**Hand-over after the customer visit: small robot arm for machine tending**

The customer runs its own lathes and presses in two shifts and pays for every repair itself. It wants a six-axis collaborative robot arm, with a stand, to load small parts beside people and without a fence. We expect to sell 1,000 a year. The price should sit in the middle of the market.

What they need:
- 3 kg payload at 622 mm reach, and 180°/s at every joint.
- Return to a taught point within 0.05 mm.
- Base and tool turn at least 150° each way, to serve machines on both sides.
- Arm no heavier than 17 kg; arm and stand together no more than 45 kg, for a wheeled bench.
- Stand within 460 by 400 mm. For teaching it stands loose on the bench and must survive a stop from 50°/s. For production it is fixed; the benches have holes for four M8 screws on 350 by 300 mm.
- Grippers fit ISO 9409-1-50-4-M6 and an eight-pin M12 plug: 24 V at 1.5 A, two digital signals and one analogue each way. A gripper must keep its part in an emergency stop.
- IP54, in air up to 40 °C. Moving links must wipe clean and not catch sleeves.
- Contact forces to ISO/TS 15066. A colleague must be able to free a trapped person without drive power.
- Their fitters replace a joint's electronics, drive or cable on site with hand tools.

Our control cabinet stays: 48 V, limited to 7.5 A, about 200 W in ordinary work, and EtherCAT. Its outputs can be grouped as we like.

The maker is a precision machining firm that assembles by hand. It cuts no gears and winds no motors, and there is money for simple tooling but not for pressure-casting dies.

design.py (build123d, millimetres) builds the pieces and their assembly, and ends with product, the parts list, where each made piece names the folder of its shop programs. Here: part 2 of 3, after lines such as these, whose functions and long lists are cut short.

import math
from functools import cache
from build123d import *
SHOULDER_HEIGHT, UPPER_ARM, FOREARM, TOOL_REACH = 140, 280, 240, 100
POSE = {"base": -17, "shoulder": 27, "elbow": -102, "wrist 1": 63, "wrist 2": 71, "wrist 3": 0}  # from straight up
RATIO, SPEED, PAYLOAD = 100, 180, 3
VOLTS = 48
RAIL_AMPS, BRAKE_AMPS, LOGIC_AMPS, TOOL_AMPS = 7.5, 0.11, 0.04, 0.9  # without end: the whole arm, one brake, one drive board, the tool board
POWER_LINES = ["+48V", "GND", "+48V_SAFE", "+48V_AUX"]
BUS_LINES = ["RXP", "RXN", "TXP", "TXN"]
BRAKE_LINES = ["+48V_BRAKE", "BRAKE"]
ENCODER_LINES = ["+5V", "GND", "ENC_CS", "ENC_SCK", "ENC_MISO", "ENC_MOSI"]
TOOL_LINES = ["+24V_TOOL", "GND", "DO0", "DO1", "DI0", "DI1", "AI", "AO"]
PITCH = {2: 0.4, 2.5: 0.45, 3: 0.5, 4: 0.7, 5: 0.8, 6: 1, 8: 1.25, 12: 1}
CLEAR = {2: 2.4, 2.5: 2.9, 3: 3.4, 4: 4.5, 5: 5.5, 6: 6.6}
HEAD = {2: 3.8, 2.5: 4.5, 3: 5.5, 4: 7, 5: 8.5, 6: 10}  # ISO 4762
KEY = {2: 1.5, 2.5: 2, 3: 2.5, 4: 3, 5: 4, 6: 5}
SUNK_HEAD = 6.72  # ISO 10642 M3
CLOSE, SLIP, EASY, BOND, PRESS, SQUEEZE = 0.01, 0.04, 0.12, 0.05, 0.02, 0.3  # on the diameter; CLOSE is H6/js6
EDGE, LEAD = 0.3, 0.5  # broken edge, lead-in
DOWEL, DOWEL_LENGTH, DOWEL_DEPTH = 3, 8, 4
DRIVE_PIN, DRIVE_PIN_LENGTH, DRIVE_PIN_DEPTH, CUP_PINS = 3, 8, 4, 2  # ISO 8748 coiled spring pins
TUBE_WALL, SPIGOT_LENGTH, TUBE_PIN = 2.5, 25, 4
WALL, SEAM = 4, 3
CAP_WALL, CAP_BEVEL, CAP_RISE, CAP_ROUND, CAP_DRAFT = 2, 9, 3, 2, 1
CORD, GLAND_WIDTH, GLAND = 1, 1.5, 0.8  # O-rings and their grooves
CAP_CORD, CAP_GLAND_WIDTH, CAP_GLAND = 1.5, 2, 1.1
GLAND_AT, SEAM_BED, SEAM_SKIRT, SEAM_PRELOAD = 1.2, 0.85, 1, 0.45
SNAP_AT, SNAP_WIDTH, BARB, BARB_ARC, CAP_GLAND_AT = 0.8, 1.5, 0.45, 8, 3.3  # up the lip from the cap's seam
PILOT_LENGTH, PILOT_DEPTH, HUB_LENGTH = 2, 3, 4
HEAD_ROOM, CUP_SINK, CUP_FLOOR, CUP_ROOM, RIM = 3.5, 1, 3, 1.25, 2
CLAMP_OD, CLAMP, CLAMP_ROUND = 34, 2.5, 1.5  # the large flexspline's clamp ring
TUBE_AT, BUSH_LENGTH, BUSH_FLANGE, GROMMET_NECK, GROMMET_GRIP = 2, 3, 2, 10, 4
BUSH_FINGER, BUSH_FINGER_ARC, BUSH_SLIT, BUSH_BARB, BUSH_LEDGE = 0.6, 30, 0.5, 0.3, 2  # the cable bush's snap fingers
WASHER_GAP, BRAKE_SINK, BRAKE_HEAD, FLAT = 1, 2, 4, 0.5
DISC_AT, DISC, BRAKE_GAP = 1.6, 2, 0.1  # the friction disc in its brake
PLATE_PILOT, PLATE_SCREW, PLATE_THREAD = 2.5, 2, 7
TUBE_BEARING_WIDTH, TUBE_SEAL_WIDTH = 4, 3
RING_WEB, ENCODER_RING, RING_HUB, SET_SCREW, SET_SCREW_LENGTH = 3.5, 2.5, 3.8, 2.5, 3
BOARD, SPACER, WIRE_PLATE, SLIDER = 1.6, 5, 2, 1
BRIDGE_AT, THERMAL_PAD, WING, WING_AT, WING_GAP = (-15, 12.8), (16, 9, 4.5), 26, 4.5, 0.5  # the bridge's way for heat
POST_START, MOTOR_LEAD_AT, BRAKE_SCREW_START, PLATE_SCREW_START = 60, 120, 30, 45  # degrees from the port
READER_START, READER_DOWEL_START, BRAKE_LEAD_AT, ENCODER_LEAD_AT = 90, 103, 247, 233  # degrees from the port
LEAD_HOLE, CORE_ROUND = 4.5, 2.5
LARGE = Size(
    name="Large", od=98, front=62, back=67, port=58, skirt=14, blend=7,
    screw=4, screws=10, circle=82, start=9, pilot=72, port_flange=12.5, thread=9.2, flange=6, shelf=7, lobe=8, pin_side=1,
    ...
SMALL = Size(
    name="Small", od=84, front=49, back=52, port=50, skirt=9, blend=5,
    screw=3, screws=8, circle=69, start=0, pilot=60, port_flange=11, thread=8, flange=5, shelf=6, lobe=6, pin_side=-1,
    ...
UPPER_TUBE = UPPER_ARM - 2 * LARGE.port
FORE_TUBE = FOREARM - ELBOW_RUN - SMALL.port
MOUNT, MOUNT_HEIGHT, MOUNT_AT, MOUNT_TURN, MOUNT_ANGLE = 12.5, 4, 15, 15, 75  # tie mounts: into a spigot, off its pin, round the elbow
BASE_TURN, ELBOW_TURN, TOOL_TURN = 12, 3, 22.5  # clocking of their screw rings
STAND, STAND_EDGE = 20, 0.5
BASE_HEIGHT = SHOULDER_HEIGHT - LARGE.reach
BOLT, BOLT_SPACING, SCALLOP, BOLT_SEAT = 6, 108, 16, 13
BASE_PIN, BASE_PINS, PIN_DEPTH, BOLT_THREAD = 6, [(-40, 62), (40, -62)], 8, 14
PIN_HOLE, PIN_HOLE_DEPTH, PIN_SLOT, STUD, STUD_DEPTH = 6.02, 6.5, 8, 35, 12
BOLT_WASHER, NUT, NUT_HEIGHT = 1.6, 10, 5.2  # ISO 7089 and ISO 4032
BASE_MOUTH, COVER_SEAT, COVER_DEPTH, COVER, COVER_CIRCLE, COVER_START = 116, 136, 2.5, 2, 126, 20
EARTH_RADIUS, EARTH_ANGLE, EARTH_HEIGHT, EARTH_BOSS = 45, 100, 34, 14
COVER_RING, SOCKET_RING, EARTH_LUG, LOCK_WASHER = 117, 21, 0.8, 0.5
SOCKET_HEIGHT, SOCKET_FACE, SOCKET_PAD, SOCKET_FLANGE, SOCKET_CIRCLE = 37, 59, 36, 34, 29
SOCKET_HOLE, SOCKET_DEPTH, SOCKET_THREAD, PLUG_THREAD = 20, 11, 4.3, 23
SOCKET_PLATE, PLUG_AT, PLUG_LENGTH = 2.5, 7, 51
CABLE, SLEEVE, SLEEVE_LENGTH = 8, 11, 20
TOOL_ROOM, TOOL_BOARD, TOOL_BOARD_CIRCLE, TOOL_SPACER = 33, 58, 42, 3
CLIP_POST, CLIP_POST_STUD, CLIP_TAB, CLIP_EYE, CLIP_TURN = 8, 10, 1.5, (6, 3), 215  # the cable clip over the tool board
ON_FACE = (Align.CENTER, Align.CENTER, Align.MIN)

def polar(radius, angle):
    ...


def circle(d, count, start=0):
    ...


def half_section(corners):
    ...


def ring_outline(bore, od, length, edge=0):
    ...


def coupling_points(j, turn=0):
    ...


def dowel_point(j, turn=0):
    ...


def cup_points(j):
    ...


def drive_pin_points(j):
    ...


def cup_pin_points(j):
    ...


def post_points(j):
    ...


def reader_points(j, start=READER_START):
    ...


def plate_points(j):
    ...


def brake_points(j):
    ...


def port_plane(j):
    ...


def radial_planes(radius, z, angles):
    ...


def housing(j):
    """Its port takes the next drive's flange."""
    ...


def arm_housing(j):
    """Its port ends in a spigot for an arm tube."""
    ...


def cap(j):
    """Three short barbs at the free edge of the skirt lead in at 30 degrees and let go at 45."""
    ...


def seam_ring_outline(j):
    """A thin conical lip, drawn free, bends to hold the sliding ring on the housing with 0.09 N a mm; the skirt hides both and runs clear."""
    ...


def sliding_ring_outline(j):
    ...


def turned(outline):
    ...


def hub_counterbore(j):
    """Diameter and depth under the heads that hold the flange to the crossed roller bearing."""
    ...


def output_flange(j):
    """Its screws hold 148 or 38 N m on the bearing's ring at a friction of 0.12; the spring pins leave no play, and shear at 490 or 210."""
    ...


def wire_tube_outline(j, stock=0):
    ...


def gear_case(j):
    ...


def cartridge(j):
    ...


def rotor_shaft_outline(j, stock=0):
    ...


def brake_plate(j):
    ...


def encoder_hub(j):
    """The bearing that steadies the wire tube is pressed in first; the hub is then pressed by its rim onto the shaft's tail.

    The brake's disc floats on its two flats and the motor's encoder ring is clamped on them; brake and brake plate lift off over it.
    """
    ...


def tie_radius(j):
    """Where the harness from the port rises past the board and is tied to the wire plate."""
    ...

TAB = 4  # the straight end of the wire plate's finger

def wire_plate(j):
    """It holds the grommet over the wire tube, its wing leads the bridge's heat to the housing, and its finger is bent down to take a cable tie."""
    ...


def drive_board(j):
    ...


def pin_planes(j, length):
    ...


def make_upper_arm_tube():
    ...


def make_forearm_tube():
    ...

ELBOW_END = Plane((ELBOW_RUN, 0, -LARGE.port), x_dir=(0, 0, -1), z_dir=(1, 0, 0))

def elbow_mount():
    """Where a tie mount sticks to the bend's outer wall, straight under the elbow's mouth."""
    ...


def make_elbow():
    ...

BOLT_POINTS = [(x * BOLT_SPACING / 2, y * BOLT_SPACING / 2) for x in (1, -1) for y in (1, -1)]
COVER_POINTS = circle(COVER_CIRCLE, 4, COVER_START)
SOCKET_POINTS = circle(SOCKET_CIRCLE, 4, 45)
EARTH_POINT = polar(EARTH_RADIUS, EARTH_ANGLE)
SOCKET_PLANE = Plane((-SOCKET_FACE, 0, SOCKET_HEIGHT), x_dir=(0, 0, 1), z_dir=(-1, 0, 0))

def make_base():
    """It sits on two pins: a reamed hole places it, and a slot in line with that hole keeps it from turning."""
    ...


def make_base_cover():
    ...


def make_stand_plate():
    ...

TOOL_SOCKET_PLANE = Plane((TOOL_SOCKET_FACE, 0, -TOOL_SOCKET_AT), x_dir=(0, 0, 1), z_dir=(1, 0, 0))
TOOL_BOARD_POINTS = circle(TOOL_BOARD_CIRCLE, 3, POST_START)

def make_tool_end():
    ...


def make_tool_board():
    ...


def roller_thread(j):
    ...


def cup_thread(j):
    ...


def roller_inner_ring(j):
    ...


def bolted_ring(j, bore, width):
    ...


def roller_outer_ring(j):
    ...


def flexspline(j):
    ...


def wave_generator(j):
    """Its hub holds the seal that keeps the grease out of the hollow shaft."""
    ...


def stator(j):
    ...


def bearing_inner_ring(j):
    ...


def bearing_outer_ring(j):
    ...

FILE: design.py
def brake_body(j):
    """End plate, armature and coil as one; the friction disc runs in the slot between them."""
    bore, slot, near, far = j.brake_bore / 2, j.brake_circle / 2 - 2, DISC_AT - BRAKE_GAP, DISC_AT + DISC + BRAKE_GAP
    with BuildPart() as part:
        revolve(half_section([(bore, 0), (j.brake_od / 2, 0, EDGE), (j.brake_od / 2, j.brake_length, EDGE), (bore, j.brake_length),
                              (bore, far), (slot, far), (slot, near), (bore, near)]), Axis.Z)
        with Locations((0, 0, j.brake_length)), Locations(*brake_points(j)):
            CounterBoreHole(CLEAR[2.5] / 2, 2.5, BRAKE_HEAD)
    return part.part


def brake_disc(j):
    """It slides freely along the hub's flats, so the armature clamps it on the end plate wherever the shaft stands."""
    with BuildPart() as part:
        Cylinder(j.brake_circle / 2 - 2.5, DISC, align=ON_FACE)
        with BuildSketch():
            Circle((j.sleeve + EASY) / 2)
            Rectangle(2 * j.sleeve, j.sleeve - 2 * FLAT + SLIP, mode=Mode.INTERSECT)
        extrude(amount=DISC, mode=Mode.SUBTRACT)
    return part.part


def motor_ring_screws(j):
    """The tips of the set screws, on the hub's flats."""
    return radial_planes(j.sleeve / 2 - FLAT, -RING_WEB / 2, (90, 270))


def output_ring_screws(j):
    """The tips of the set screws, on the wire tube."""
    return radial_planes((j.tube - PRESS / 2) / 2, ENCODER_RING + RING_HUB / 2, (45, 135))


def clamped_ring(outline, screws):
    with BuildPart() as part:
        revolve(half_section(outline), Axis.Z)
        with Locations(*[plane.offset(-1) for plane in screws]):
            Cylinder(SET_SCREW / 2, 20, align=ON_FACE, mode=Mode.SUBTRACT)
    return part.part


def motor_encoder_ring(j):
    """Its web is set flush with the hub's end."""
    bore, inner, outer = (j.sleeve + CLOSE) / 2, j.ring_bore / 2, j.ring_od / 2
    return clamped_ring([(bore, -RING_WEB, EDGE), (outer, -RING_WEB, EDGE), (outer, ENCODER_RING, EDGE), (inner, ENCODER_RING, EDGE),
                         (inner, 0), (bore, 0)], motor_ring_screws(j))


def output_encoder_ring(j):
    """It stands on the tube bearing's inner ring."""
    bore, outer, hub, end = j.tube / 2, j.ring_bore / 2 - 1, j.tube / 2 + SET_SCREW_LENGTH, ENCODER_RING + RING_HUB
    return clamped_ring([(bore, 0, EDGE), (bore + 1, 0), (bore + 1, 0.5), (outer, 0.5), (outer, ENCODER_RING), (hub, ENCODER_RING),
                         (hub, end), (bore, end)], output_ring_screws(j))


def encoder_reader(j):
    """A ring board on two dowelled ears. Two opposed heads read each magnetic ring, which cancels its eccentricity."""
    dowels = reader_points(j, READER_DOWEL_START)
    with BuildPart() as part:
        with BuildSketch():
            Circle(j.ring_od / 2 + 0.5)
            for start in (READER_START, READER_DOWEL_START):
                SlotCenterToCenter(j.post_circle, 7, rotation=start)
            Circle(j.tube / 2 + SET_SCREW_LENGTH + 0.7, mode=Mode.SUBTRACT)
            with Locations(*reader_points(j)):
                Circle(CLEAR[3] / 2, mode=Mode.SUBTRACT)
            with Locations(*dowels):
                Circle((DOWEL + SLIP / 2) / 2, mode=Mode.SUBTRACT)
        extrude(amount=BOARD)
        for radius in ((j.ring_od + j.ring_bore) / 4, j.ring_bore / 2 - 3):
            with Locations((0, radius, -0.5), (0, -radius, -0.5)):
                Box(7, 3.5, 1)
    return part.part


POST_STUD, POST_THREAD, SPACER_THREAD = 5, 8, 4


def post(length, stud=POST_STUD, depth=POST_THREAD):
    """Shape and entry in the parts list of a male-female hexagon post."""
    with BuildPart() as part:
        with BuildSketch():
            RegularPolygon(2.5, 6, major_radius=False, rotation=30)
        extrude(amount=length)
        Cylinder(1.5, stud, align=(Align.CENTER, Align.CENTER, Align.MAX))
        with Locations((0, 0, length)):
            Hole(1.5, depth)
    return part.part, {"bought": f"hexagon post M3x{length}, male-female, stud {stud}", "finish": "brass", "grams": round(part.part.volume * 8.5e-3, 1),
                       "threads": [thread(3, [0, 0, 0], [0, 0, -stud], True), thread(3, [0, 0, length], [0, 0, length - depth])]}


def thread(d, start, end, male=False):
    return {"male": male, "d": d, "pitch": PITCH[d], "from": start, "to": end}


def spring_pin(d=DRIVE_PIN, length=DRIVE_PIN_LENGTH):
    """Shape and entry in the parts list. It springs into drilled holes, and takes up the error of their pitch."""
    part = ring(d / 2, d, length, EDGE)
    return part, {"bought": f"coiled spring pin ISO 8748 {d}x{length}", "finish": "blackened steel", "material": "spring steel",
                  "grams": round(part.volume * 7.85e-3, 1)}


def make_thermal_pad():
    with BuildPart() as part:
        Box(*THERMAL_PAD, align=(Align.CENTER, Align.CENTER, Align.MAX))
    return part.part


def gap_filler(j):
    """A bead of soft filler between the wing's rim and the housing's bore."""
    wall, rim = j.bore / 2, j.bore / 2 - WING_GAP
    with BuildPart() as part:
        revolve(half_section([(rim, 0), (wall, 0), (wall, WIRE_PLATE + 3), (rim - 3, WIRE_PLATE), (rim, WIRE_PLATE)]), Axis.Z)
        with Locations((0, WING_AT)):
            Box(j.bore, WING, j.bore, align=(Align.MAX, Align.CENTER, Align.CENTER), mode=Mode.INTERSECT)
    return part.part


def grommet(j):
    """It grips the harness only at the top of its neck; the wires twist freely below."""
    bore, waist, top = (j.bundle - SQUEEZE) / 2, j.tube_bore / 2, WIRE_PLATE + GROMMET_NECK
    return turned([(waist - 1.5, -1.5, LEAD), (waist + 0.8, -1.5, 0.8), (waist + 0.8, 0), (waist, 0), (waist, WIRE_PLATE), (waist + 2, WIRE_PLATE),
                   (waist + 2, WIRE_PLATE + 1.5), (waist + 0.5, WIRE_PLATE + 2), (bore + 2.5, top, LEAD), (bore, top, LEAD),
                   (bore, top - GROMMET_GRIP), (bore + 1, top - GROMMET_GRIP - 1)])


def cable_bush(j):
    """A bell-mouthed bush in which the harness turns and slides freely; its plugs pass through. Two barbed fingers hold it in the flange."""
    bore, shank = j.throat / 2, j.tube / 2
    back, crest, window = shank - BUSH_FINGER, shank + BUSH_BARB, 2 * (polar(shank, BUSH_FINGER_ARC / 2)[1] + BUSH_SLIT)
    finger = half_section([(back, 0), (shank, 0), (shank, BUSH_LEDGE), (crest, BUSH_LEDGE), (crest, BUSH_LEDGE + EDGE),
                           (shank - 0.1, BUSH_LENGTH), (back, BUSH_LENGTH)])
    with BuildPart() as part:
        revolve(half_section([(bore, -BUSH_FLANGE), (shank + 2, -BUSH_FLANGE, EDGE), (shank + 2, 0), (shank, 0), (shank, BUSH_LENGTH, EDGE),
                              (bore, BUSH_LENGTH, 0.2)]), Axis.Z)
        fillet(part.edges().filter_by(GeomType.CIRCLE).group_by(Axis.Z)[0].sort_by(SortBy.RADIUS)[0], BUSH_FLANGE + 0.5)
        Box(window, 2 * j.tube, BUSH_LENGTH, align=ON_FACE, mode=Mode.SUBTRACT)
        for angle in (90, 270):
            revolve(finger.rotate(Axis.Z, angle - BUSH_FINGER_ARC / 2), Axis.Z, BUSH_FINGER_ARC)
    return part.part


def make_tie_mount():
    """It stands along -x on its adhesive pad, which takes up the wall's curve."""
    wall = SMALL.core / 2
    with BuildPart() as part:
        Box(MOUNT_HEIGHT, MOUNT, MOUNT, align=(Align.MAX, Align.CENTER, Align.CENTER))
        chamfer(part.faces().sort_by(Axis.X)[0].edges(), 2)
        with Locations((-wall, 0)):
            Cylinder(wall, 2 * MOUNT, rotation=(0, 0, 180), mode=Mode.INTERSECT)
        with Locations((1.6 - MOUNT_HEIGHT, 0)):
            Box(1.4, MOUNT, 3, mode=Mode.SUBTRACT)
    return part.part


def make_cable_clip():
    with BuildPart() as part:
        with BuildSketch(Plane.YZ):
            with Locations((CLIP_EYE[0], 0)):
                Rectangle(CLIP_EYE[0] + 3, CLIP_TAB, align=(Align.MAX, Align.MIN))
            with Locations(CLIP_EYE):
                Circle(CLIP_EYE[1])
                Circle((SMALL.bundle - SQUEEZE) / 2, mode=Mode.SUBTRACT)
        extrude(amount=3, both=True)
        Hole(CLEAR[3] / 2)
    return part.part


def lead_grommet(j):
    bore, waist, bead = LEAD_HOLE / 2 - 0.5, LEAD_HOLE / 2, LEAD_HOLE / 2 + 0.45
    return turned([(bore, -0.4), (bead, -0.4), (bead, 0), (waist, 0), (waist, j.plate), (bead, j.plate), (bead, j.plate + 1), (bore, j.plate + 1, EDGE)])


def o_ring(bore, cord=CORD):
    with BuildPart() as part:
        Torus((bore + cord) / 2, cord / 2)
    return part.part


@cache
def cap_screw(d, length):
    with BuildPart() as part:
        revolve(half_section([(0, -length), (d / 2, -length, 0.12 * d), (d / 2, 0), (HEAD[d] / 2, 0), (HEAD[d] / 2, d, 0.1 * d), (0, d)]), Axis.Z)
        with BuildSketch(Plane.XY.offset(d)):
            RegularPolygon(KEY[d] / 2, 6, major_radius=False)
        extrude(amount=-0.55 * d, mode=Mode.SUBTRACT)
    return part.part


@cache
def countersunk_screw(length):
    with BuildPart() as part:
        revolve(half_section([(0, -length), (1.5, -length, EDGE), (1.5, 1.5 - SUNK_HEAD / 2), (SUNK_HEAD / 2, 0), (0, 0)]), Axis.Z)
        with BuildSketch():
            RegularPolygon(1, 6, major_radius=False)
        extrude(amount=-1.3, mode=Mode.SUBTRACT)
    return part.part


def button_screw(length):
    with BuildPart() as part:
        revolve(half_section([(0, -length), (1.5, -length, EDGE), (1.5, 0), (2.85, 0), (2.85, 1.65), (0, 1.65)]), Axis.Z)
        fillet(part.edges().sort_by(Axis.Z)[-1], 1.4)
        with BuildSketch(Plane.XY.offset(1.65)):
            RegularPolygon(1, 6, major_radius=False)
        extrude(amount=-1, mode=Mode.SUBTRACT)
    return part.part


def set_screw():
    with BuildPart() as part:
        revolve(half_section([(0, -SET_SCREW_LENGTH), (SET_SCREW / 2, -SET_SCREW_LENGTH, EDGE), (SET_SCREW / 2, 0), (0, 0)]), Axis.Z)
        with BuildSketch():
            RegularPolygon(0.65, 6, major_radius=False)
        extrude(amount=-1.2, mode=Mode.SUBTRACT)
    return part.part


@cache
def pin(d, length):
    return turned([(0, 0), (d / 2, 0, 0.1 * d), (d / 2, length, 0.1 * d), (0, length)])


def ring(bore, od, length, edge=0):
    return turned(ring_outline(bore, od, length, edge))


def make_base_nut():
    with BuildPart() as part:
        with BuildSketch():
            RegularPolygon(NUT / 2, 6, major_radius=False)
        extrude(amount=NUT_HEIGHT)
        revolve(half_section([(BOLT / 2, 0), (NUT / 2 + 1, 0, 1), (NUT / 2 + 1, NUT_HEIGHT, 1), (BOLT / 2, NUT_HEIGHT)]), Axis.Z, mode=Mode.INTERSECT)
    return part.part


def make_base_stud():
    return turned([(0, -STUD), (BOLT / 2, -STUD, LEAD), (BOLT / 2, 0, LEAD), (0, 0)])


TIE_BAR = 24  # behind the base socket


def make_base_socket():
    body, groove, thread = SOCKET_HOLE / 2 - 0.2, (SOCKET_RING + CORD - GLAND_WIDTH) / 2, PLUG_THREAD / 2
    with BuildPart() as part:
        revolve(half_section([(0, -SOCKET_DEPTH), (body, -SOCKET_DEPTH, LEAD), (body, 0), (groove, 0), (groove, GLAND),
                              (groove + GLAND_WIDTH, GLAND), (groove + GLAND_WIDTH, 0), (SOCKET_FLANGE / 2, 0),
                              (SOCKET_FLANGE / 2, SOCKET_PLATE, EDGE), (thread, SOCKET_PLATE), (thread, PLUG_AT + 7, LEAD), (9, PLUG_AT + 7),
                              (9, PLUG_AT - 3), (0, PLUG_AT - 3)]), Axis.Z)
        with Locations(*SOCKET_POINTS):
            Hole(CLEAR[2.5] / 2)
        with Locations((-LARGE.bundle / 2 - 0.5, 0, -SOCKET_DEPTH)):
            Box(1, 3, TIE_BAR, align=(Align.MAX, Align.CENTER, Align.MAX))
    return part.part


def make_base_plug():
    """Fluted coupling nut, tapered shell with its lock screw, and a cable clamp with two cross-head screws."""
    with BuildPart() as part:
        revolve(half_section([(0, -2), (8.9, -2, LEAD), (8.9, 7), (PLUG_THREAD / 2, 7), (PLUG_THREAD / 2, 0),
                              (14.5, 0, 0.8), (14.5, 11, 0.8), (9.5, 11), (9.5, 26),
                              (6.5, PLUG_LENGTH - 9), (5.5, PLUG_LENGTH - 9), (5.5, PLUG_LENGTH), (0, PLUG_LENGTH)]), Axis.Z)
        with PolarLocations(14.9, 24):
            Cylinder(0.9, 11, align=ON_FACE, mode=Mode.SUBTRACT)
        with Locations(Location((0, 0, PLUG_LENGTH - 3.5), (0, 0, -40))):
            Box(8, 18, 7)
            with Locations((1, 6.5, 0), (1, -6.5, 0)):
                Cylinder(2.2, 10, rotation=(0, 90, 0))
            with Locations((6, 6.5, 0), (6, -6.5, 0)):
                Box(2, 2.8, 0.7, mode=Mode.SUBTRACT)
                Box(2, 0.7, 2.8, mode=Mode.SUBTRACT)
        with Locations(*radial_planes(10.3, 18, [-90])):
            Cylinder(1.6, 2, align=(Align.CENTER, Align.CENTER, Align.MAX))
            Box(4, 0.5, 1, mode=Mode.SUBTRACT)
    return part.part


def make_plug_sleeve():
    """The rubber bend relief that the plug's clamp holds on the cable."""
    return turned([(CABLE / 2 + 0.2, 0), (SLEEVE / 2, 0), (SLEEVE / 2 - 0.3, SLEEVE_LENGTH, EDGE), (CABLE / 2 + 0.2, SLEEVE_LENGTH)])


TOOL_SOCKET_DEPTH = 12


def make_tool_socket():
    with BuildPart() as part:
        revolve(half_section([(0, -TOOL_SOCKET_DEPTH), (6, -TOOL_SOCKET_DEPTH, LEAD), (6, 8, EDGE), (5, 8), (5, 3), (0, 3)]), Axis.Z)
        with BuildSketch():
            RegularPolygon(6.5, 6, major_radius=False)
        extrude(amount=2.5)
        with Locations((0, 0, 3)), Locations((0, 0), *circle(5.5, 7)):
            Cylinder(0.4, 4, align=ON_FACE)
    return part.part


def joint_pieces(j):
    """Name, shape and entry in the parts list of everything that one size of joint is built from."""
    def made(material, finish, **more):
        return {"material": material, "finish": finish, **more}

    def bought(what, finish="steel", **more):
        return {"bought": what, "finish": finish, **more}

    def screw(d, length):
        return cap_screw(d, length), {"bought": f"ISO4762 M{d}x{length}"}

    def set_screw_threads(screws, length):
        return [thread(SET_SCREW, point(Location(plane), z=length), point(Location(plane))) for plane in screws]

    floor = j.roller_width - CUP_SINK
    roller = f"crossed roller bearing {j.shaft_bore}x{j.gear_od}x{j.roller_width}, sealed, with mounting holes, {j.roller} mm rollers, C0 {j.roller_load} kN"
    roller_threads = [*(thread(j.screw, [x, y, 0], [x, y, roller_thread(j)]) for x, y in circle(j.hub_circle, j.hub_screws)),
                      *(thread(j.cup_screw, [x, y, floor], [x, y, floor - cup_thread(j)]) for x, y in cup_points(j))]
    reducer = f"strain wave reducer set, size {j.gear}, {RATIO}:1, cup type, hollow, {j.rated} N m continuous, {j.peak} N m peak, with {j.grease} g of grease"
    motor = f"frameless brushless motor {j.stator}x{j.stack}, 48 V {j.watts} W, 3000 rpm"
    brake = f"spring-applied brake {j.brake_torque} N m, 48 V 5 W"
    encoder = f"dual absolute magnetic ring encoder {j.ring_od}, 19 bit, 5 V"
    tube_ball = f"ball bearing {j.tube_ball}-2RS {j.tube}x{j.tube_ball_od}x{TUBE_BEARING_WIDTH}"
    tube_split, cap_cord, hub_cord = (j.tube + j.tube_ball_od) / 2, round(j.od - 2 * (CAP_WALL + CAP_CORD)), j.hub - 2 * CORD
    reader_dowel = DOWEL_DEPTH + j.reader_post + 2
    rubber = {"finish": "black rubber", "material": "rubber NBR"}

    def grams(large, small):
        return large if j is LARGE else small

    return {
        "housing": (housing(j), made("aluminium A356", WHITE)),
        "arm housing": (arm_housing(j), made("aluminium A356", WHITE)),
        "cap": (cap(j), made("ABS", WHITE_PLASTIC)),
        "seam ring": (turned(seam_ring_outline(j)), made("rubber NBR", "black rubber")),
        "sliding ring": (turned(sliding_ring_outline(j)), made("PTFE", "black plastic")),
        "output flange": (output_flange(j), made("aluminium 7075-T6", "aluminium")),
        "wire tube": (turned(wire_tube_outline(j)), made("stainless steel 304", "stainless steel")),
        "gear case": (gear_case(j), made("aluminium 6061-T6", "aluminium")),
        "motor cartridge": (cartridge(j), made("aluminium 6061-T6", "aluminium")),
        "rotor shaft": (turned(rotor_shaft_outline(j)), made("alloy steel 42CrMo4", "steel")),
        "brake plate": (brake_plate(j), made("aluminium 6061-T6", "aluminium")),
        "encoder hub": (encoder_hub(j), made("stainless steel 303", "stainless steel")),
        "wire plate": (wire_plate(j), made("aluminium 5052-H32", "aluminium")),
        "drive board": (drive_board(j), made("FR4", "green plastic")),
        "roller inner ring": (roller_inner_ring(j), bought(roller, grams=grams(145, 50), threads=roller_threads)),
        "roller outer ring": (roller_outer_ring(j), bought(roller, grams=grams(140, 57))),
        "flexspline": (flexspline(j), bought(reducer, grams=grams(35, 20))),
        "circular spline": (bolted_ring(j, j.cup, j.spline_width), bought(reducer, grams=grams(100, 42))),
        "wave generator": (wave_generator(j), bought(reducer, grams=grams(96, 40))),
        "stator": (stator(j), bought(motor, "copper", grams=grams(325, 112))),
        "rotor": (ring(j.rotor_bore, j.rotor, j.stack, EDGE), bought(motor, "blackened steel", grams=grams(117, 26))),
        "shaft seal": (ring(j.shaft, j.seal_od + SQUEEZE, j.seal_width, EDGE), bought(f"radial shaft seal {j.shaft}x{j.seal_od}x{j.seal_width}", grams=2, **rubber)),
        "tube seal": (ring(j.tube, j.tube_ball_od + SQUEEZE, TUBE_SEAL_WIDTH, EDGE),
                      bought(f"radial shaft seal {j.tube}x{j.tube_ball_od}x{TUBE_SEAL_WIDTH}", grams=1, **rubber)),
        "bearing inner ring": (bearing_inner_ring(j), {"bought": f"BEARING {j.ball}"}),
        "bearing outer ring": (bearing_outer_ring(j), {"bought": f"BEARING {j.ball}"}),
        "wave washer": (ring(j.ball_od - 3.4, j.ball_od - 0.6, WASHER_GAP + 0.4),
                        bought(f"wave washer for bearing {j.ball}", material="spring steel", flexible=True, grams=0.5)),
        "brake body": (brake_body(j), bought(brake, "blackened steel", grams=grams(150, 54))),
        "brake disc": (brake_disc(j), bought(brake, grams=grams(9, 3))),
        "tube bearing inner ring": (ring(j.tube, tube_split - 0.1, TUBE_BEARING_WIDTH, 0.2), bought(tube_ball, grams=1.5)),
        "tube bearing outer ring": (ring(tube_split + 0.1, j.tube_ball_od, TUBE_BEARING_WIDTH, 0.2), bought(tube_ball, grams=2)),
        "motor encoder ring": (motor_encoder_ring(j), bought(f"magnetic encoder ring {j.ring_od} on an aluminium hub, bore {j.sleeve}", "blackened steel",
                                                             grams=grams(20, 13), threads=set_screw_threads(motor_ring_screws(j), (j.ring_od - j.sleeve) / 2 + FLAT))),
        "output encoder ring": (output_encoder_ring(j), bought(f"magnetic encoder ring with hub, bore {j.tube}", "blackened steel",
                                                               grams=grams(14, 10), threads=set_screw_threads(output_ring_screws(j), SET_SCREW_LENGTH))),
        "encoder reader": (encoder_reader(j), bought(f"four-head reader of a {encoder}", "green plastic", grams=grams(8, 6))),
        "post": post(j.post),
        "reader post": post(j.reader_post),
        "reader dowel": (pin(DOWEL, reader_dowel), {"bought": f"ISO2338 {DOWEL}x{reader_dowel}"}),
        "gap filler": (gap_filler(j), bought("thermal gap filler, 3.5 W/mK, dispensed", "blue rubber", material="silicone", grams=0.5)),
        "grommet": (grommet(j), bought(f"split strain-relief grommet for a {j.tube_bore} hole, neck {GROMMET_NECK}", grams=1, **rubber)),
        "cable bush": (cable_bush(j), bought(f"bell-mouthed snap-in cable bush for a {j.tube} hole", "black plastic", material="acetal (POM)", grams=0.5)),
        "lead grommet": (lead_grommet(j), bought(f"sleeve grommet for a {LEAD_HOLE} hole, {j.plate} long", grams=0.1, **rubber)),
        "cap O-ring": (o_ring(cap_cord, CAP_CORD), {"bought": f"ORING {cap_cord}x{CAP_CORD}"}),
        "flange O-ring": (o_ring(hub_cord), {"bought": f"ORING {hub_cord}x{CORD}"}),
        "drive pin": spring_pin(),
        "coupling screw": screw(j.screw, j.screw_length),
        "housing screw": screw(j.screw, j.screw_length),
        "flange screw": screw(j.screw, j.hub_length),
        "cup screw": screw(j.cup_screw, j.cup_screw_length),
        "case screw": screw(3, j.gear_length),
        "brake screw": screw(2.5, j.brake_screw_length),
    }


WHITE, WHITE_PLASTIC = "#e9ebf2 paint", "#e9ebf2 plastic"


# ---------------------------------------------------------------- the chain, in its pose

def facing(x, z):
    return Location(Plane((0, 0, 0), x_dir=x, z_dir=z))


class Joint:
    """Where a joint stands: housing (z toward its cap, x toward its port), drive and output (at the coupling face)."""

    def __init__(self, name, size, number, casting, housing, output, housing_body, output_body, sense):
        self.name, self.size, self.number, self.casting, self.housing, self.output = name, size, number, casting, housing, output
        self.housing_body, self.output_body, self.sense = housing_body, output_body, sense
        self.drive = housing * Pos(0, 0, -size.reach)
        self.port = housing * Location(port_plane(size))

    def copy(self, piece):
        return f"{self.size.name} {piece}-{self.number}"

    def copies(self, piece, count):
        return [f"{self.size.name} {piece}-{(self.number - 1) * count + k + 1}" for k in range(count)]

    def shared(self, piece, count):
        """Its copies of a piece that both sizes use."""
        return [f"{piece}-{JOINTS.index(self) * count + k + 1}" for k in range(count)]

    def cup_pins(self):
        return self.shared("Cup pin", CUP_PINS) if self.size is LARGE else self.copies("cup pin", CUP_PINS)


AT_BASE = Pos(0, 0, STAND)
TURRET = AT_BASE * Pos(0, 0, SHOULDER_HEIGHT) * Rot(0, 0, POSE["base"])
UPPER = TURRET * Pos(0, LARGE.port + LARGE.reach, 0) * Rot(0, POSE["shoulder"], 0)
FORE = UPPER * Pos(0, -LARGE.reach - LARGE.port, UPPER_ARM) * Rot(0, POSE["elbow"], 0)
WRIST = FORE * Pos(0, SMALL.reach + SMALL.port, FOREARM) * Rot(0, POSE["wrist 1"], 0)
HAND = WRIST * Pos(0, 0, SMALL.reach + SMALL.port) * Rot(0, 0, POSE["wrist 2"])
AT_ELBOW = FORE * Pos(0, LARGE.port, 0) * facing((0, 0, 1), (0, 1, 0))
AT_TOOL = HAND * Pos(0, SMALL.reach, 0) * Rot(0, POSE["wrist 3"], 0) * facing((0, 0, 1), (0, -1, 0))
HOUSINGS = [TURRET * facing((0, 1, 0), (0, 0, 1)), UPPER * facing((0, 0, 1), (0, 1, 0)),
            UPPER * Pos(0, 0, UPPER_ARM) * facing((0, 0, -1), (0, 1, 0)), FORE * Pos(0, 0, FOREARM) * facing((0, 0, -1), (0, -1, 0)),
            WRIST * facing((0, -1, 0), (0, 0, -1)), HAND * facing((0, 0, -1), (0, -1, 0))]
JOINTS = [
    Joint("base", LARGE, 1, "Large housing-1", HOUSINGS[0], AT_BASE * Pos(0, 0, BASE_HEIGHT) * Rot(0, 0, BASE_TURN), "turret", "stand", 1),
    Joint("shoulder", LARGE, 2, "Large arm housing-1", HOUSINGS[1], HOUSINGS[0] * Location(port_plane(LARGE)), "upper arm", "turret", 1),
    Joint("elbow", LARGE, 3, "Large arm housing-2", HOUSINGS[2], AT_ELBOW * Rot(0, 0, ELBOW_TURN), "upper arm", "forearm", 1),
    Joint("wrist 1", SMALL, 1, "Small arm housing-1", HOUSINGS[3], HOUSINGS[4] * Location(port_plane(SMALL)), "forearm", "wrist", -1),
    Joint("wrist 2", SMALL, 2, "Small housing-1", HOUSINGS[4], HOUSINGS[5] * Location(port_plane(SMALL)), "wrist", "hand", -1),
    Joint("wrist 3", SMALL, 3, "Small housing-2", HOUSINGS[5], AT_TOOL * Rot(0, 0, TOOL_TURN), "hand", "tool", -1),
]
J1, J2, J3, J4, J5, J6 = JOINTS
AT_FORE_TUBE = AT_ELBOW * Location(ELBOW_END)

TUBES = [(J2.port, LARGE, UPPER_TUBE), (AT_FORE_TUBE, SMALL, FORE_TUBE)]
AT_TUBE_PINS = [tube * Location(plane) for tube, size, length in TUBES for plane in pin_planes(size, length)]
AT_TIE_MOUNTS = [*(joint.port * Rot(0, 0, turn) * Pos(LARGE.core / 2, 0, MOUNT_AT) for joint, turn in ((J2, MOUNT_TURN), (J3, -MOUNT_TURN))),
                 AT_ELBOW * elbow_mount(), J4.port * Pos(SMALL.core / 2, 0, MOUNT_AT)]
AT_SOCKET = AT_BASE * Location(SOCKET_PLANE)
AT_TOOL_BOARD = AT_TOOL * Pos(0, 0, TOOL_SPACER - TOOL_ROOM)
AT_CLIP = AT_TOOL_BOARD * Pos(*TOOL_BOARD_POINTS[1], BOARD + CLIP_POST) * Rot(0, 0, CLIP_TURN)
FLIP = Rot(180, 0, 0)


def joint_places(j):
    """Where each piece sits in a joint, by what it turns with."""
    def at(z, points=((0, 0),), turn=Pos()):
        return [Pos(x, y, z) * turn for x, y in points]

    def set_screws(tips):
        return [Pos(0, 0, j.at_rings) * Location(plane.offset(SET_SCREW_LENGTH)) for plane in tips]

    dowel, *housing_screws = circle(j.circle, j.screws)
    bearings = at(j.at_front_bearing) + at(j.at_rear_bearing)
    return {
        "housing": {
            "cap": at(j.reach + j.back), "cap O-ring": at(j.reach + j.back + CAP_GLAND_AT + CAP_GLAND_WIDTH / 2),
            "roller outer ring": at(j.flange + HEAD_ROOM), "gear case": at(j.at_case), "circular spline": at(j.at_spline),
            "motor cartridge": at(j.at_motor), "shaft seal": at(j.at_seal), "bearing outer ring": bearings, "stator": at(j.at_stack),
            "wave washer": at(j.at_rear_bearing + j.ball_width), "brake plate": at(j.at_plate), "brake body": at(j.at_brake),
            "post": at(j.at_posts, post_points(j)), "encoder reader": at(j.at_reader), "drive board": at(j.at_board),
            "reader post": at(j.at_posts, reader_points(j)), "Reader screw": at(j.at_reader + BOARD, reader_points(j)),
            "reader dowel": at(j.at_posts - DOWEL_DEPTH, reader_points(j, READER_DOWEL_START)),
            "wire plate": at(j.at_wire_plate), "grommet": at(j.at_wire_plate),
            "Thermal pad": at(j.at_wire_plate, [BRIDGE_AT]), "gap filler": at(j.at_wire_plate),
            "lead grommet": at(j.at_plate, [polar(j.lead_circle / 2, MOTOR_LEAD_AT)]),
            "housing screw": at(j.at_shelf + j.shelf, housing_screws),
            "case screw": at(j.flange + HEAD_ROOM, circle(j.gear_circle, j.gear_screws), FLIP),
            "brake screw": at(j.at_brake + j.brake_length - BRAKE_HEAD, brake_points(j)),
            "Plate screw": at(j.at_posts, plate_points(j)),
            "Board spacer": at(j.at_board + BOARD, post_points(j)), "Board screw": at(j.at_wire_plate + WIRE_PLATE, post_points(j)),
            "Case dowel": at(j.at_shelf - DOWEL_DEPTH, [dowel]),
        },
        "rotor": {
            "rotor shaft": at(j.at_shaft), "wave generator": at(j.at_shaft), "rotor": at(j.at_stack), "bearing inner ring": bearings,
            "brake disc": at(j.at_brake + DISC_AT), "encoder hub": at(j.at_brake), "motor encoder ring": at(j.at_rings),
            "tube bearing outer ring": at(j.at_rings - TUBE_BEARING_WIDTH), "tube seal": at(j.at_shaft - 1 - TUBE_SEAL_WIDTH),
            "Motor ring screw": set_screws(motor_ring_screws(j)),
        },
        "output": {
            "output flange": at(0), "wire tube": at(TUBE_AT), "cable bush": at(-PILOT_LENGTH), "seam ring": at(0), "sliding ring": at(SEAM - SLIDER),
            "flange O-ring": at(j.flange + GLAND_AT + GLAND_WIDTH / 2), "roller inner ring": at(j.flange), "flexspline": at(j.at_cup),
            "tube bearing inner ring": at(j.at_rings - TUBE_BEARING_WIDTH), "output encoder ring": at(j.at_rings),
            "coupling screw": at(j.flange, coupling_points(j)),
            "flange screw": at(hub_counterbore(j)[1] - PILOT_LENGTH, circle(j.hub_circle, j.hub_screws), FLIP),
            "cup screw": at(j.at_cup + CUP_FLOOR + j.clamp, cup_points(j)),
            "drive pin": at(j.flange + DRIVE_PIN_DEPTH - DRIVE_PIN_LENGTH, drive_pin_points(j)),
            "Cup pin" if j is LARGE else "cup pin": at(j.at_cup - j.cup_pin_depth, cup_pin_points(j)),
            "Clamp ring": at(j.at_cup + CUP_FLOOR + CLAMP, turn=FLIP) if j.clamp else [],
            "Flange dowel": at(-DOWEL_DEPTH, [dowel_point(j)]), "Output ring screw": set_screws(output_ring_screws(j)),
        },
    }


def places(piece, *sizes):
    """Every place of a joint piece in the arm, from the base out."""
    return [(joint.output if side == "output" else joint.drive) * place for joint in JOINTS if joint.size in sizes
            for side, pieces in joint_places(joint.size).items() for place in pieces.get(piece, [])]


def copies_on(joint, side):
    return [name for piece, spots in joint_places(joint.size)[side].items()
            for name in (joint.shared if piece[0].isupper() else joint.copies)(piece, len(spots))]


def numbered(piece, count, first=1):
    return [f"{piece}-{first + k}" for k in range(count)]


def point(frame, x=0, y=0, z=0):
    return [round(v, 4) for v in (frame * Pos(x, y, z)).position]


def way(frame, x=0, y=0, z=0):
    return [round(v, 6) for v in (frame * Pos(x, y, z)).position - frame.position]


# ---------------------------------------------------------------- joins and order of assembly

def joint_joins(joint):
    own = joint.copy
    inner, outer = joint.copies("bearing inner ring", 2), joint.copies("bearing outer ring", 2)
    return [
        [own("stator"), own("motor cartridge"), "glue"], [own("rotor"), own("rotor shaft"), "glue"],
        [own("wave generator"), own("rotor shaft"), "press"], *([name, own("rotor shaft"), "press"] for name in inner),
        [outer[0], own("motor cartridge"), "press"], [own("shaft seal"), own("motor cartridge"), "press"],
        [own("tube seal"), own("wave generator"), "press"], [own("encoder hub"), own("rotor shaft"), "press"],
        [own("tube bearing outer ring"), own("encoder hub"), "press"], [own("wire tube"), own("output flange"), "glue"],
        *([name, own("brake plate"), "press"] for name in joint.copies("reader dowel", 2)), [own("cable bush"), own("output flange"), "snap"],
        [*joint.shared("Thermal pad", 1), own("wire plate"), "glue"], [own("gap filler"), own("wire plate"), "glue"],
        [*joint.shared("Case dowel", 1), own("gear case"), "press"], [own("grommet"), own("wire plate"), "snap"],
        [own("lead grommet"), own("brake plate"), "snap"], [own("cap"), joint.casting, "snap"],
        *([name, own(piece), "press"] for name in joint.copies("drive pin", joint.size.pins) for piece in ("roller inner ring", "output flange")),
        *([name, own(piece), "press"] for name in joint.cup_pins() for piece in ("roller inner ring", "flexspline")),
    ]


def put(names, frame, side, travel):
    """A step along a frame's z: from its +z side (1) or its -z side (-1)."""
    return {"put": [names] if isinstance(names, str) else names, "from": way(frame, z=side), "travel": travel}


def drive_steps(joint):
    """A drive, built and calibrated on the bench. With its encoder rings unclamped, the brake and the flange come off again."""
    own, many, frame, name, j = joint.copy, joint.copies, joint.drive, joint.name, joint.size
    front, rear = zip(many("bearing inner ring", 2), many("bearing outer ring", 2))

    def behind(names):
        return put(names, frame, 1, 140)

    def ahead(names):
        return put(names, frame, -1, 140)

    def set_screws(piece, side, origin):
        return [put(screw, origin * place, 1, 20) for screw, place in zip(joint.shared(piece, 2), joint_places(j)[side][piece])]

    clamp = [behind(joint.shared("Clamp ring", 1))] if j.clamp else []
    hub = {"group": f"{name} hub", "steps": [{"put": [own("encoder hub")]}, behind([own("tube bearing inner ring"), own("tube bearing outer ring")])]}
    return {"group": f"{name} drive", "steps": [
        {"put": [own("motor cartridge")]}, ahead(own("shaft seal")), behind(own("stator")),
        {"group": f"{name} shaft", "steps": [{"put": [own("rotor shaft")]}, behind(own("rotor")), ahead(list(front)), behind(list(rear)),
                                             hub, behind(f"@{name} hub")]},
        behind(f"@{name} shaft"), behind(own("wave washer")), behind(own("brake plate")), behind(joint.shared("Plate screw", 4)),
        behind(own("lead grommet")), ahead(own("wave generator")), ahead(own("tube seal")),
        behind([own("brake body"), own("brake disc")]), behind(many("brake screw", 3)),
        {"group": f"{name} gear", "steps": [{"put": [own("roller inner ring"), own("roller outer ring")]}, ahead(many("drive pin", j.pins)),
                                            behind(own("flexspline")), behind(joint.cup_pins()), *clamp, behind(many("cup screw", j.cup_screws)),
                                            behind(own("gear case")), behind(joint.shared("Case dowel", 1)), behind(own("circular spline"))]},
        ahead(f"@{name} gear"), ahead(many("case screw", j.gear_screws)),
        {"group": f"{name} flange", "steps": [{"put": [own("output flange")]}, behind(own("flange O-ring")), behind(own("wire tube"))]},
        ahead(f"@{name} flange"), ahead(many("flange screw", j.hub_screws)),
        behind(own("motor encoder ring")), *set_screws("Motor ring screw", "rotor", frame),
        behind(own("output encoder ring")), *set_screws("Output ring screw", "output", joint.output),
        behind(many("reader post", 2)), behind(many("post", 3)), behind(many("reader dowel", 2)),
        behind(own("encoder reader")), behind(joint.shared("Reader screw", 2)),
        ahead(own("sliding ring")), ahead(own("seam ring")), ahead(own("cable bush")),
    ]}


def couple_steps(joint):
    """The drive goes onto the link that its flange faces."""
    return [put(joint.shared("Flange dowel", 1), joint.drive, 1, 20), drive_steps(joint), put(f"@{joint.name} drive", joint.drive, 1, 40),
            put(joint.copies("coupling screw", joint.size.screws), joint.drive, 1, 140)]


def close_steps(joint):
    """With the drive in its housing: screws and electronics, all from the cap's end, each fastened before the next goes on."""
    own, plate = joint.copy, f"{joint.name} wire plate"

    def behind(*steps):
        return [put(names, joint.drive, 1, 130) for names in steps]

    return [*behind(joint.copies("housing screw", joint.size.screws - 1), own("drive board"), joint.shared("Board spacer", 3)),
            {"group": plate, "steps": [{"put": [own("wire plate")]}, put(joint.shared("Thermal pad", 1), joint.drive, -1, 20)]},
            *behind(f"@{plate}", joint.shared("Board screw", 3), own("grommet"), own("cap O-ring")),
            {"put": [own("gap filler")], "in_place": "poured"}]


def link_steps(tube, near, far, frame, first):
    """A casting is bonded and pinned into each end of the tube. Tie mounts and harness follow, through the castings' open ends."""
    def mount(number, casting):
        at = AT_TIE_MOUNTS[number - 1]
        out = [way(AT_ELBOW, x=-20), way(AT_ELBOW, z=120)] if casting == "Elbow-1" else [way(at, z=-60), way(at, x=70)]
        return {"put": [f"Tie mount-{number}"], "path": [way(at, x=-10), *out]}

    return [{"put": [tube]}, put(near, frame, -1, 40), put(far, frame, 1, 40),
            *(put(f"Tube pin-{number}", AT_TUBE_PINS[number - 1], 1, 20) for number in (first, first + 1)),
            mount(first, near), mount(first + 1, far)]


def order():
    def slide_in(joint, group):
        return [put(f"@{group}", joint.drive, -1, 160), *close_steps(joint)]

    tool = {"group": "tool", "steps": [
        {"put": ["Tool end-1"]}, put(numbered("Tool spacer", 3), AT_TOOL, 1, 50), put("Tool board-1", AT_TOOL, 1, 50),
        put([*numbered("Tool board screw", 2), "Clip post-1"], AT_TOOL, 1, 50), put("Cable clip-1", AT_TOOL, 1, 50), put("Clip screw-1", AT_TOOL, 1, 50),
        put("Tool socket-1", AT_TOOL * Location(TOOL_SOCKET_PLANE), 1, 30), *couple_steps(J6)]}
    forearm = {"group": "forearm", "steps": [*link_steps("Forearm tube-1", "Elbow-1", J4.casting, FORE, 3), *couple_steps(J3)]}
    upper_arm = {"group": "upper arm", "steps": link_steps("Upper arm tube-1", J2.casting, J3.casting, UPPER, 1)}
    foot = {"group": "foot", "steps": [
        {"put": ["Base-1"]}, {"group": "socket", "steps": [{"put": ["Base socket-1"]}, put("Socket O-ring-1", AT_SOCKET, -1, 20)]},
        put("@socket", AT_SOCKET, 1, 40), put(numbered("Socket screw", 4), AT_SOCKET, 1, 40),
        put("Earth washer-1", AT_BASE, -1, 60), put("Earth screw-1", AT_BASE, -1, 60), *couple_steps(J1),
        put("Cover O-ring-1", AT_BASE, -1, 20), put("Base cover-1", AT_BASE, -1, 20), put(numbered("Cover screw", 4), AT_BASE, -1, 20)]}
    return [
        {"put": ["Stand plate-1"]}, put(numbered("Base pin", 2), AT_BASE, 1, 20), foot, put("@foot", AT_BASE, 1, 30),
        put(numbered("Base stud", 2), AT_BASE, 1, 220), put(numbered("Base washer", 2), AT_BASE, 1, 220),
        put([*numbered("Base nut", 2), *numbered("Black base bolt", 2)], AT_BASE, 1, 220),
        put(J1.casting, J1.drive, 1, 160), *close_steps(J1),
        *couple_steps(J2), upper_arm, put("@upper arm", J2.drive, 1, 160), *close_steps(J2),
        forearm, *slide_in(J3, "forearm"),
        {"group": "wrist", "steps": [{"put": [J5.casting]}, *couple_steps(J4)]}, *slide_in(J4, "wrist"),
        {"group": "hand", "steps": [{"put": [J6.casting]}, *couple_steps(J5)]}, *slide_in(J5, "hand"),
        tool, *slide_in(J6, "tool"),
        *(put(joint.copy("cap"), joint.drive, 1, 30) for joint in JOINTS), put(["Base plug-1", "Plug sleeve-1"], AT_SOCKET, 1, 30),
    ]


# ---------------------------------------------------------------- wiring
# Rails: the control cabinet's 48 V supply, limited to 7.5 A in all (10 A for a second), feeds three lines with one return. They come through
# the base socket and are looped from board to board (J1 in, J2 out).
#   +48V, behind an 8 A slow fuse, feeds only the motor bridges; its braking resistor is in the cabinet. As far as wrist 1 it and the return
#     are AWG18 (11 A) on Micro-Fit plugs (8.5 A). Each small board passes it on through a 5 A fuse, in AWG20 (8.8 A) on Nano-Fit plugs (6 A).
#   +48V_SAFE, 0.7 A behind a 1 A fuse, in AWG24, feeds the brakes and enables the gate drivers.
#   +48V_AUX, 1.1 A behind a 2 A fuse, in AWG24, feeds each drive board's 5 V, 0.5 A for its encoder reader and 3.3 V for its chips,
#     and the tool board, which makes 24 V, 1.5 A for the tool socket.
# The stop button's contactors open the first two. The motors cannot feed the second, so the brakes close and the bridges go dead whatever
# the firmware does. The third stays on, and with it encoders, bus and gripper. To move a joint without drive power, its cap is pried off and
# the button on its board held, with the link supported: that feeds this one brake from the third line, past the controller.
# Each brake lead has a 0.5 A fuse on its board, and the tool's supply one of 2 A.
# EtherCAT runs beside the supply in two twisted pairs (J3 in, J4 out). On each drive board the motor lead goes to the bridge at J5, the brake
# lead to the switch at J6 and the encoder lead to the input at J7. Earth ends on a screw in the base.
# A link harness crosses its joint as loose fine-stranded wires, which twist from the top of the grommet, through wire tube and bush, to the hold
# in the next link. It is made complete: its plugs pass one after the other through bush, tube, board and wire plate, and come out that way.
# The split grommet is closed on it with the joint in the middle of its travel.

BUS_COLOURS = ["white", "blue", "yellow", "orange"]
CORE_COLOURS = ["red", "black", "white", "yellow", "green", "blue", "grey", "brown"]
MICRO_FIT_AMPS = 8.5  # Molex 43030-0038 contacts on AWG18, with two of the four under load
PAIR = {"kind": "2x0.05 twisted pair, 100 ohm, fine copper-alloy strands, PTFE robot cable", "d": 1}  # two cores of 0.5
FREE = {  # free lengths between plugs and holds; a pair is (power, bus)
    LARGE: {"joint": 215, "port": 52, "grommet in": (31, 38), "grommet out": (52, 46), "tie in": (42, 32), "tie out": (37, 35),
            "motor": 70, "brake": 55, "encoder": 45},
    SMALL: {"joint": 160, "port": 38, "grommet out": (43, 38), "tie in": (38, 28), "motor": 60, "brake": 50, "encoder": 40},
    "socket": 21, "base": 195, "earth": 62, "upper arm": 140, "elbow": 245, "forearm": 150, "tool": 140, "tool board": (43, 38),
    "tool socket": 23, "cabinet": 177,
}


def hold(joint, kind):
    j, step = joint.size, {"along": way(joint.drive, z=1), "after": joint.copy("grommet")}
    if kind == "tie":
        return {"tie": joint.copy("wire plate"), "at": point(joint.drive, tie_radius(j), 0, j.at_wire_plate - WIRE_PLATE - TAB / 2), **step}
    return {"by": joint.copy("grommet"), "at": point(joint.drive, z=j.at_grip), **step}


def board_side(joint, side, kind):
    """The power and bus plugs on a drive board, and their loops to the hold beside them."""
    ends = {f"{line} {side}": {"board": joint.copy("drive board"), "ref": ref, "keyed": "marked sleeve", "after": joint.copy("grommet")}
            for line, ref in zip(("power", "bus"), ("J1", "J3") if side == "in" else ("J2", "J4"))}
    if joint.size is LARGE or side == "in":
        ends[f"power {side}"]["amps"] = MICRO_FIT_AMPS
    power, bus = ([end, free, side] for end, free in zip(ends, FREE[joint.size][f"{kind} {side}"]))
    if (side, kind) == ("out", "grommet"):  # round the back of the inlet's plug
        x, y = joint.size.power_plugs[0]
        power.insert(-1, point(joint.drive, x - 5, y + 7, joint.size.at_grip + 9))
    return ends, {side: hold(joint, kind)}, [power, bus]


def to_port(joint):
    """From the tie down between cartridge and housing, and round into the port."""
    j = joint.size
    return [point(joint.drive, tie_radius(j), 0, j.at_reader), point(joint.drive, tie_radius(j), 0, j.reach + 12)]


def to_spigot(joint):
    """The turn from the tie toward the mount in an arm housing's spigot."""
    j = joint.size
    return point(joint.drive, tie_radius(j) + 2, 0, j.reach + j.core / 2 - MOUNT_HEIGHT)


def down_tube(joint):
    """From the grommet down the wire tube and out through the bush."""
    return [point(joint.drive, z=joint.size.at_rings), point(joint.drive, z=-2 * PILOT_LENGTH)]


def tube_ties(first):
    """The two holds in an arm, each in sight and reach from a casting's open end."""
    return {name: {"tie": f"Tie mount-{number}", "at": point(AT_TIE_MOUNTS[number - 1], -MOUNT_HEIGHT - LARGE.bundle / 2 - 0.6),
                   "along": way(AT_TIE_MOUNTS[number - 1], z=1)} for number, name in enumerate(("near tie", "far tie"), first)}


def braided(*via):
    return {"via": list(via), "cover": "braid"}


def power_wires(passed):
    """Pin, net, wire and amps of the supply lines in the link that follows so many joints. The motor rail ends at the last joint."""
    beyond, source = JOINTS[passed:], JOINTS[max(passed - 1, 0)].size
    gauge, motors = "AWG18" if source is LARGE else "AWG20", sum(joint.size.watts for joint in beyond) / VOLTS
    safe, standing = BRAKE_AMPS * len(beyond), LOGIC_AMPS * len(beyond) + TOOL_AMPS
    rail = POWER_LINES[0] if source is LARGE else f"{source.rail_out}>{POWER_LINES[0]}"
    lines = zip([rail, *POWER_LINES[1:]], (f"{gauge} red", f"{gauge} black", "AWG24 violet", "AWG24 brown"), (motors, motors + safe + standing, safe, standing))
    return [(pin, net, wire, min(RAIL_AMPS, round(amps, 1))) for pin, (net, wire, amps) in enumerate(lines, 1) if beyond or pin > 1]


def link(name, passed, after, first, last, holds, runs):
    """Supply and bus from one board to the next; first and last are the ends, holds and runs on its two sides."""
    ends = {**first[0], **last[0]}
    power, bus, bus_pin, earth = "power out", "bus out", 1, []
    if "socket" in ends:
        power, bus, bus_pin, earth = "socket", "socket", 5, [["PE", "socket.9", "earth.1", "AWG18 green-yellow"]]
    wires = [[net, f"{power}.{pin}", f"power in.{pin}", f"{wire} PTFE flex", amps] for pin, net, wire, amps in power_wires(passed)]
    cores = [[f"OUT_{BUS_LINES[k]}>IN_{BUS_LINES[crossed]}", str(bus_pin + k), str(crossed + 1), BUS_COLOURS[k], 0.02]
             for k, crossed in enumerate((2, 3, 0, 1))]
    pairs = [{**PAIR, "from": bus, "to": "bus in", "cores": pair} for pair in (cores[:2], cores[2:])]
    return {"name": name, "after": after, "ends": ends, "holds": {**first[1], **holds, **last[1]}, "runs": [*first[2], *runs, *last[2]],
            "wires": [*wires, *earth], "cables": pairs}


def link_harnesses():
    def wrist(near, far):
        """From a board, down its own wire tube and in at the next housing's port."""
        return (near.copy("cable bush"), board_side(near, "out", "grommet"), board_side(far, "in", "tie"), {},
                [["out", FREE[SMALL]["joint"], *down_tube(near), *reversed(to_port(far)), "in"]])

    inlet = ({"socket": {"on": "Base socket-1", "by": "solder", "at": point(AT_SOCKET, z=-SOCKET_DEPTH), "out": way(AT_SOCKET, z=-1),
                         "pins": {str(k): point(AT_SOCKET, x, y, -SOCKET_DEPTH) for k, (x, y) in enumerate([*circle(10, 8), (0, 0)], 1)}},
              "earth": {"on": "Base-1", "by": "ring M4", "at": point(AT_BASE, *EARTH_POINT, EARTH_HEIGHT), "out": [0, -1, 0], "row": [0, 0, -1],
                        "after": "Socket screw-1"}},
             {"bar": {"tie": "Base socket-1", "at": point(AT_SOCKET, z=3 - SOCKET_DEPTH - TIE_BAR), "along": way(AT_SOCKET, z=-1)}},
             [["socket", FREE["socket"], "bar"], ["bar", FREE["earth"], "earth"]])
    tool = ({"power in": {"board": "Tool board-1", "ref": "J1"}, "bus in": {"board": "Tool board-1", "ref": "J3"}},
            {"clip": {"by": "Cable clip-1", "at": point(AT_CLIP, 0, *CLIP_EYE), "along": way(AT_CLIP, x=1)}},
            [[end, free, point(AT_TOOL_BOARD, *bend), point(AT_CLIP, 5, *CLIP_EYE), "clip"]
             for end, free, bend in zip(("power in", "bus in"), FREE["tool board"], ((-24, 2, 21), (-15, -19, 14)))])
    routes = {
        "Base": ("Base socket-1", inlet, board_side(J1, "in", "grommet"), {}, [["bar", FREE["base"], *reversed(down_tube(J1)), "in"]]),
        "Shoulder": (J1.copy("grommet"), board_side(J1, "out", "tie"), board_side(J2, "in", "grommet"), {},
                     [["out", FREE[LARGE]["joint"], *to_port(J1), *reversed(down_tube(J2)), "in"]]),
        "Upper arm": ("Tie mount-2", board_side(J2, "out", "tie"), board_side(J3, "in", "tie"), tube_ties(1),
                      [braided("out", FREE[LARGE]["port"], to_spigot(J2), "near tie", FREE["upper arm"], "far tie",
                               FREE[LARGE]["port"], to_spigot(J3), "in")]),
        "Forearm": ("Tie mount-4", board_side(J3, "out", "grommet"), board_side(J4, "in", "tie"), tube_ties(3),
                    [["out", FREE["elbow"], *down_tube(J3), "near tie"],
                     braided("near tie", FREE["forearm"], "far tie", FREE[SMALL]["port"], to_spigot(J4), "in")]),
        "Wrist": wrist(J4, J5),
        "Hand": wrist(J5, J6),
        "Tool": ("Tool socket-1", board_side(J6, "out", "grommet"), tool, {},
                 [["out", FREE["tool"], *down_tube(J6), point(AT_CLIP, -6, *CLIP_EYE), "clip"]]),
    }
    return [link(f"{name} link", passed, *route) for passed, (name, route) in enumerate(routes.items())]


def unit_leads(joint):
    """Motor, brake and encoder reader come with their wires, which rise through the board's notches."""
    j, frame = joint.size, joint.drive

    def lead(name, piece, ref, radius, angle, z, out, nets, colours, size, amps):
        rise = [point(frame, *polar(tie_radius(j), angle), height) for height in (j.at_board, j.at_wire_plate + 3)]
        return {"name": f"{joint.name.capitalize()} {name} lead", "after": joint.copy("drive board"),
                "ends": {"unit": {"on": joint.copy(piece), "by": "lead", "at": point(frame, *polar(radius, angle), z), "out": way(frame, *out),
                                  "row": way(frame, *polar(1, angle + 90))},
                         "board": {"board": joint.copy("drive board"), "ref": ref, "fitted_in_place": name == "motor"}},
                "runs": [{"via": ["unit", FREE[j][name], *rise, "board"], "cover": "twisted"}],
                "wires": [[net, f"unit.{pin}", f"board.{pin}", f"{size} {colour} PTFE", amps] for pin, (net, colour) in enumerate(zip(nets, colours), 1)]}

    return [lead("motor", "stator", "J5", j.lead_circle / 2, MOTOR_LEAD_AT, j.at_stack + j.stack + j.end_turns, (0, 0, 1),
                 "UVW", ["yellow", "red", "black"], "AWG20" if j is LARGE else "AWG22", round(j.watts / VOLTS, 1)),
            lead("brake", "brake body", "J6", j.brake_od / 2, BRAKE_LEAD_AT, j.at_brake + j.brake_length - 3, polar(1, BRAKE_LEAD_AT),
                 BRAKE_LINES, ["red", "blue"], "AWG26", 0.1),
            lead("encoder", "encoder reader", "J7", j.ring_od / 2 + 0.5, ENCODER_LEAD_AT, j.at_reader + BOARD / 2, polar(1, ENCODER_LEAD_AT),
                 ENCODER_LINES, CORE_COLOURS, "AWG30", 0.1)]


def harnesses():
    rear = AT_TOOL * Location(TOOL_SOCKET_PLANE)
    tool_lead = {"name": "Tool socket lead", "after": "Tool socket-1",
                 "ends": {"unit": {"on": "Tool socket-1", "by": "lead", "at": point(rear, z=-TOOL_SOCKET_DEPTH), "out": way(rear, z=-1), "row": way(rear, y=1)},
                          "board": {"board": "Tool board-1", "ref": "J2", "fitted_in_place": True}},
                 "runs": [["unit", FREE["tool socket"], "board"]],
                 "wires": [[net, f"unit.{pin}", f"board.{pin}", f"AWG26 {colour} PTFE", 1.5 if pin < 3 else 0.3]
                           for pin, (net, colour) in enumerate(zip(TOOL_LINES, CORE_COLOURS), 1)]}
    cabinet = {"name": "Cabinet cable", "after": "Base plug-1",
               "ends": {"plug": {"on": "Base socket-1", "drawn": "Base plug-1", "by": "M23 9", "at": point(AT_SOCKET, z=PLUG_AT + PLUG_LENGTH),
                                 "out": way(AT_SOCKET, z=1)},
                        "cabinet": {"by": "open", "at": [-184, -125, STAND + 4.5], "out": [0, 1, 0]}},
               "runs": [["plug", FREE["cabinet"], point(AT_SOCKET, z=PLUG_AT + PLUG_LENGTH + SLEEVE_LENGTH), [-174, -26, STAND + 24], "cabinet"]],
               "cables": [{"kind": "grey hybrid robot cable, 3x1, 2x0.25 and two screened pairs", "d": CABLE, "from": "plug", "to": "cabinet", "amps": RAIL_AMPS}]}
    return [*link_harnesses(), *(lead for joint in JOINTS for lead in unit_leads(joint)), tool_lead, cabinet]


if __name__ == "__main__":
    kits = {size: joint_pieces(size) for size in (LARGE, SMALL)}

    def fitted(size, piece):
        return [place * kits[size][piece][0] for place in places(piece, size)]

    def in_all_joints(piece, shape):
        return [place * shape for place in places(piece, LARGE, SMALL)]

    dowel, washer, tool_spacer, tie_mount = pin(DOWEL, DOWEL_LENGTH), ring(6.4, 12, BOLT_WASHER), ring(3.2, 6, TOOL_SPACER), make_tie_mount()
    board_spacer, board_spacer_entry = post(SPACER, depth=SPACER_THREAD)
    clip_post, clip_post_entry = post(CLIP_POST, CLIP_POST_STUD, SPACER_THREAD)
    cup_pin, cup_pin_entry = spring_pin(LARGE.cup_pin, LARGE.cup_pin_length)
    small_cup_pin, small_cup_pin_entry = spring_pin(SMALL.cup_pin, SMALL.cup_pin_length)
    assembly = Compound(children=[
        Pos() * make_stand_plate(),  # Stand plate-1
        AT_BASE * make_base(),  # Base-1
        AT_BASE * Pos(0, 0, COVER_DEPTH) * FLIP * make_base_cover(),  # Base cover-1
        *[AT_BASE * Pos(x, y, COVER_DEPTH - COVER) * FLIP * countersunk_screw(8) for x, y in COVER_POINTS],  # Cover screw
        *[AT_BASE * Pos(x, y, -PIN_DEPTH) * pin(BASE_PIN, 14) for x, y in BASE_PINS],  # Base pin
        *[AT_BASE * Pos(x, y, BOLT_SEAT) * washer for x, y in BOLT_POINTS[:2]],  # Base washer
        *[AT_BASE * Pos(x, y, STUD - STUD_DEPTH) * make_base_stud() for x, y in BOLT_POINTS[:2]],  # Base stud
        *[AT_BASE * Pos(x, y, BOLT_SEAT + BOLT_WASHER) * make_base_nut() for x, y in BOLT_POINTS[:2]],  # Base nut
        *[AT_BASE * Pos(x, y, BOLT_SEAT) * cap_screw(BOLT, 25) for x, y in BOLT_POINTS[2:]],  # Black base bolt
        AT_BASE * Pos(0, 0, COVER_DEPTH + GLAND / 2) * o_ring(COVER_RING),  # Cover O-ring-1
        AT_BASE * Pos(*EARTH_POINT, EARTH_HEIGHT - EARTH_LUG) * FLIP * ring(4.3, 8, LOCK_WASHER),  # Earth washer-1
        AT_BASE * Pos(*EARTH_POINT, EARTH_HEIGHT - EARTH_LUG - LOCK_WASHER) * FLIP * cap_screw(4, 8),  # Earth screw-1
        AT_SOCKET * Pos(0, 0, GLAND / 2) * o_ring(SOCKET_RING),  # Socket O-ring-1
        AT_SOCKET * make_base_socket(),  # Base socket-1
        *[AT_SOCKET * Pos(x, y, SOCKET_PLATE) * cap_screw(2.5, 6) for x, y in SOCKET_POINTS],  # Socket screw
        AT_SOCKET * Pos(0, 0, PLUG_AT) * make_base_plug(),  # Base plug-1
        AT_SOCKET * Pos(0, 0, PLUG_AT + PLUG_LENGTH) * make_plug_sleeve(),  # Plug sleeve-1
        J2.port * make_upper_arm_tube(),  # Upper arm tube-1
        AT_ELBOW * make_elbow(),  # Elbow-1
        AT_FORE_TUBE * make_forearm_tube(),  # Forearm tube-1
        *[place * Pos(0, 0, -DOWEL_LENGTH) * pin(TUBE_PIN, DOWEL_LENGTH) for place in AT_TUBE_PINS],  # Tube pin
        *[place * tie_mount for place in AT_TIE_MOUNTS],  # Tie mount
        AT_TOOL * make_tool_end(),  # Tool end-1
        AT_TOOL_BOARD * make_tool_board(),  # Tool board-1
        *[AT_TOOL * Pos(x, y, -TOOL_ROOM) * tool_spacer for x, y in TOOL_BOARD_POINTS],  # Tool spacer
        *[AT_TOOL_BOARD * Pos(x, y, BOARD) * cap_screw(3, 10) for x, y in TOOL_BOARD_POINTS[::2]],  # Tool board screw
        AT_CLIP * Pos(0, 0, -CLIP_POST) * clip_post,  # Clip post-1
        AT_CLIP * make_cable_clip(),  # Cable clip-1
        AT_CLIP * Pos(0, 0, CLIP_TAB) * button_screw(5),  # Clip screw-1
        AT_TOOL * Location(TOOL_SOCKET_PLANE) * make_tool_socket(),  # Tool socket-1
        *in_all_joints("Plate screw", cap_screw(PLATE_SCREW, 10)),  # Plate screw
        *in_all_joints("Motor ring screw", set_screw()),  # Motor ring screw
        *in_all_joints("Output ring screw", set_screw()),  # Output ring screw
        *in_all_joints("Reader screw", button_screw(5)),  # Reader screw
        *in_all_joints("Board spacer", board_spacer),  # Board spacer
        *in_all_joints("Board screw", button_screw(5)),  # Board screw
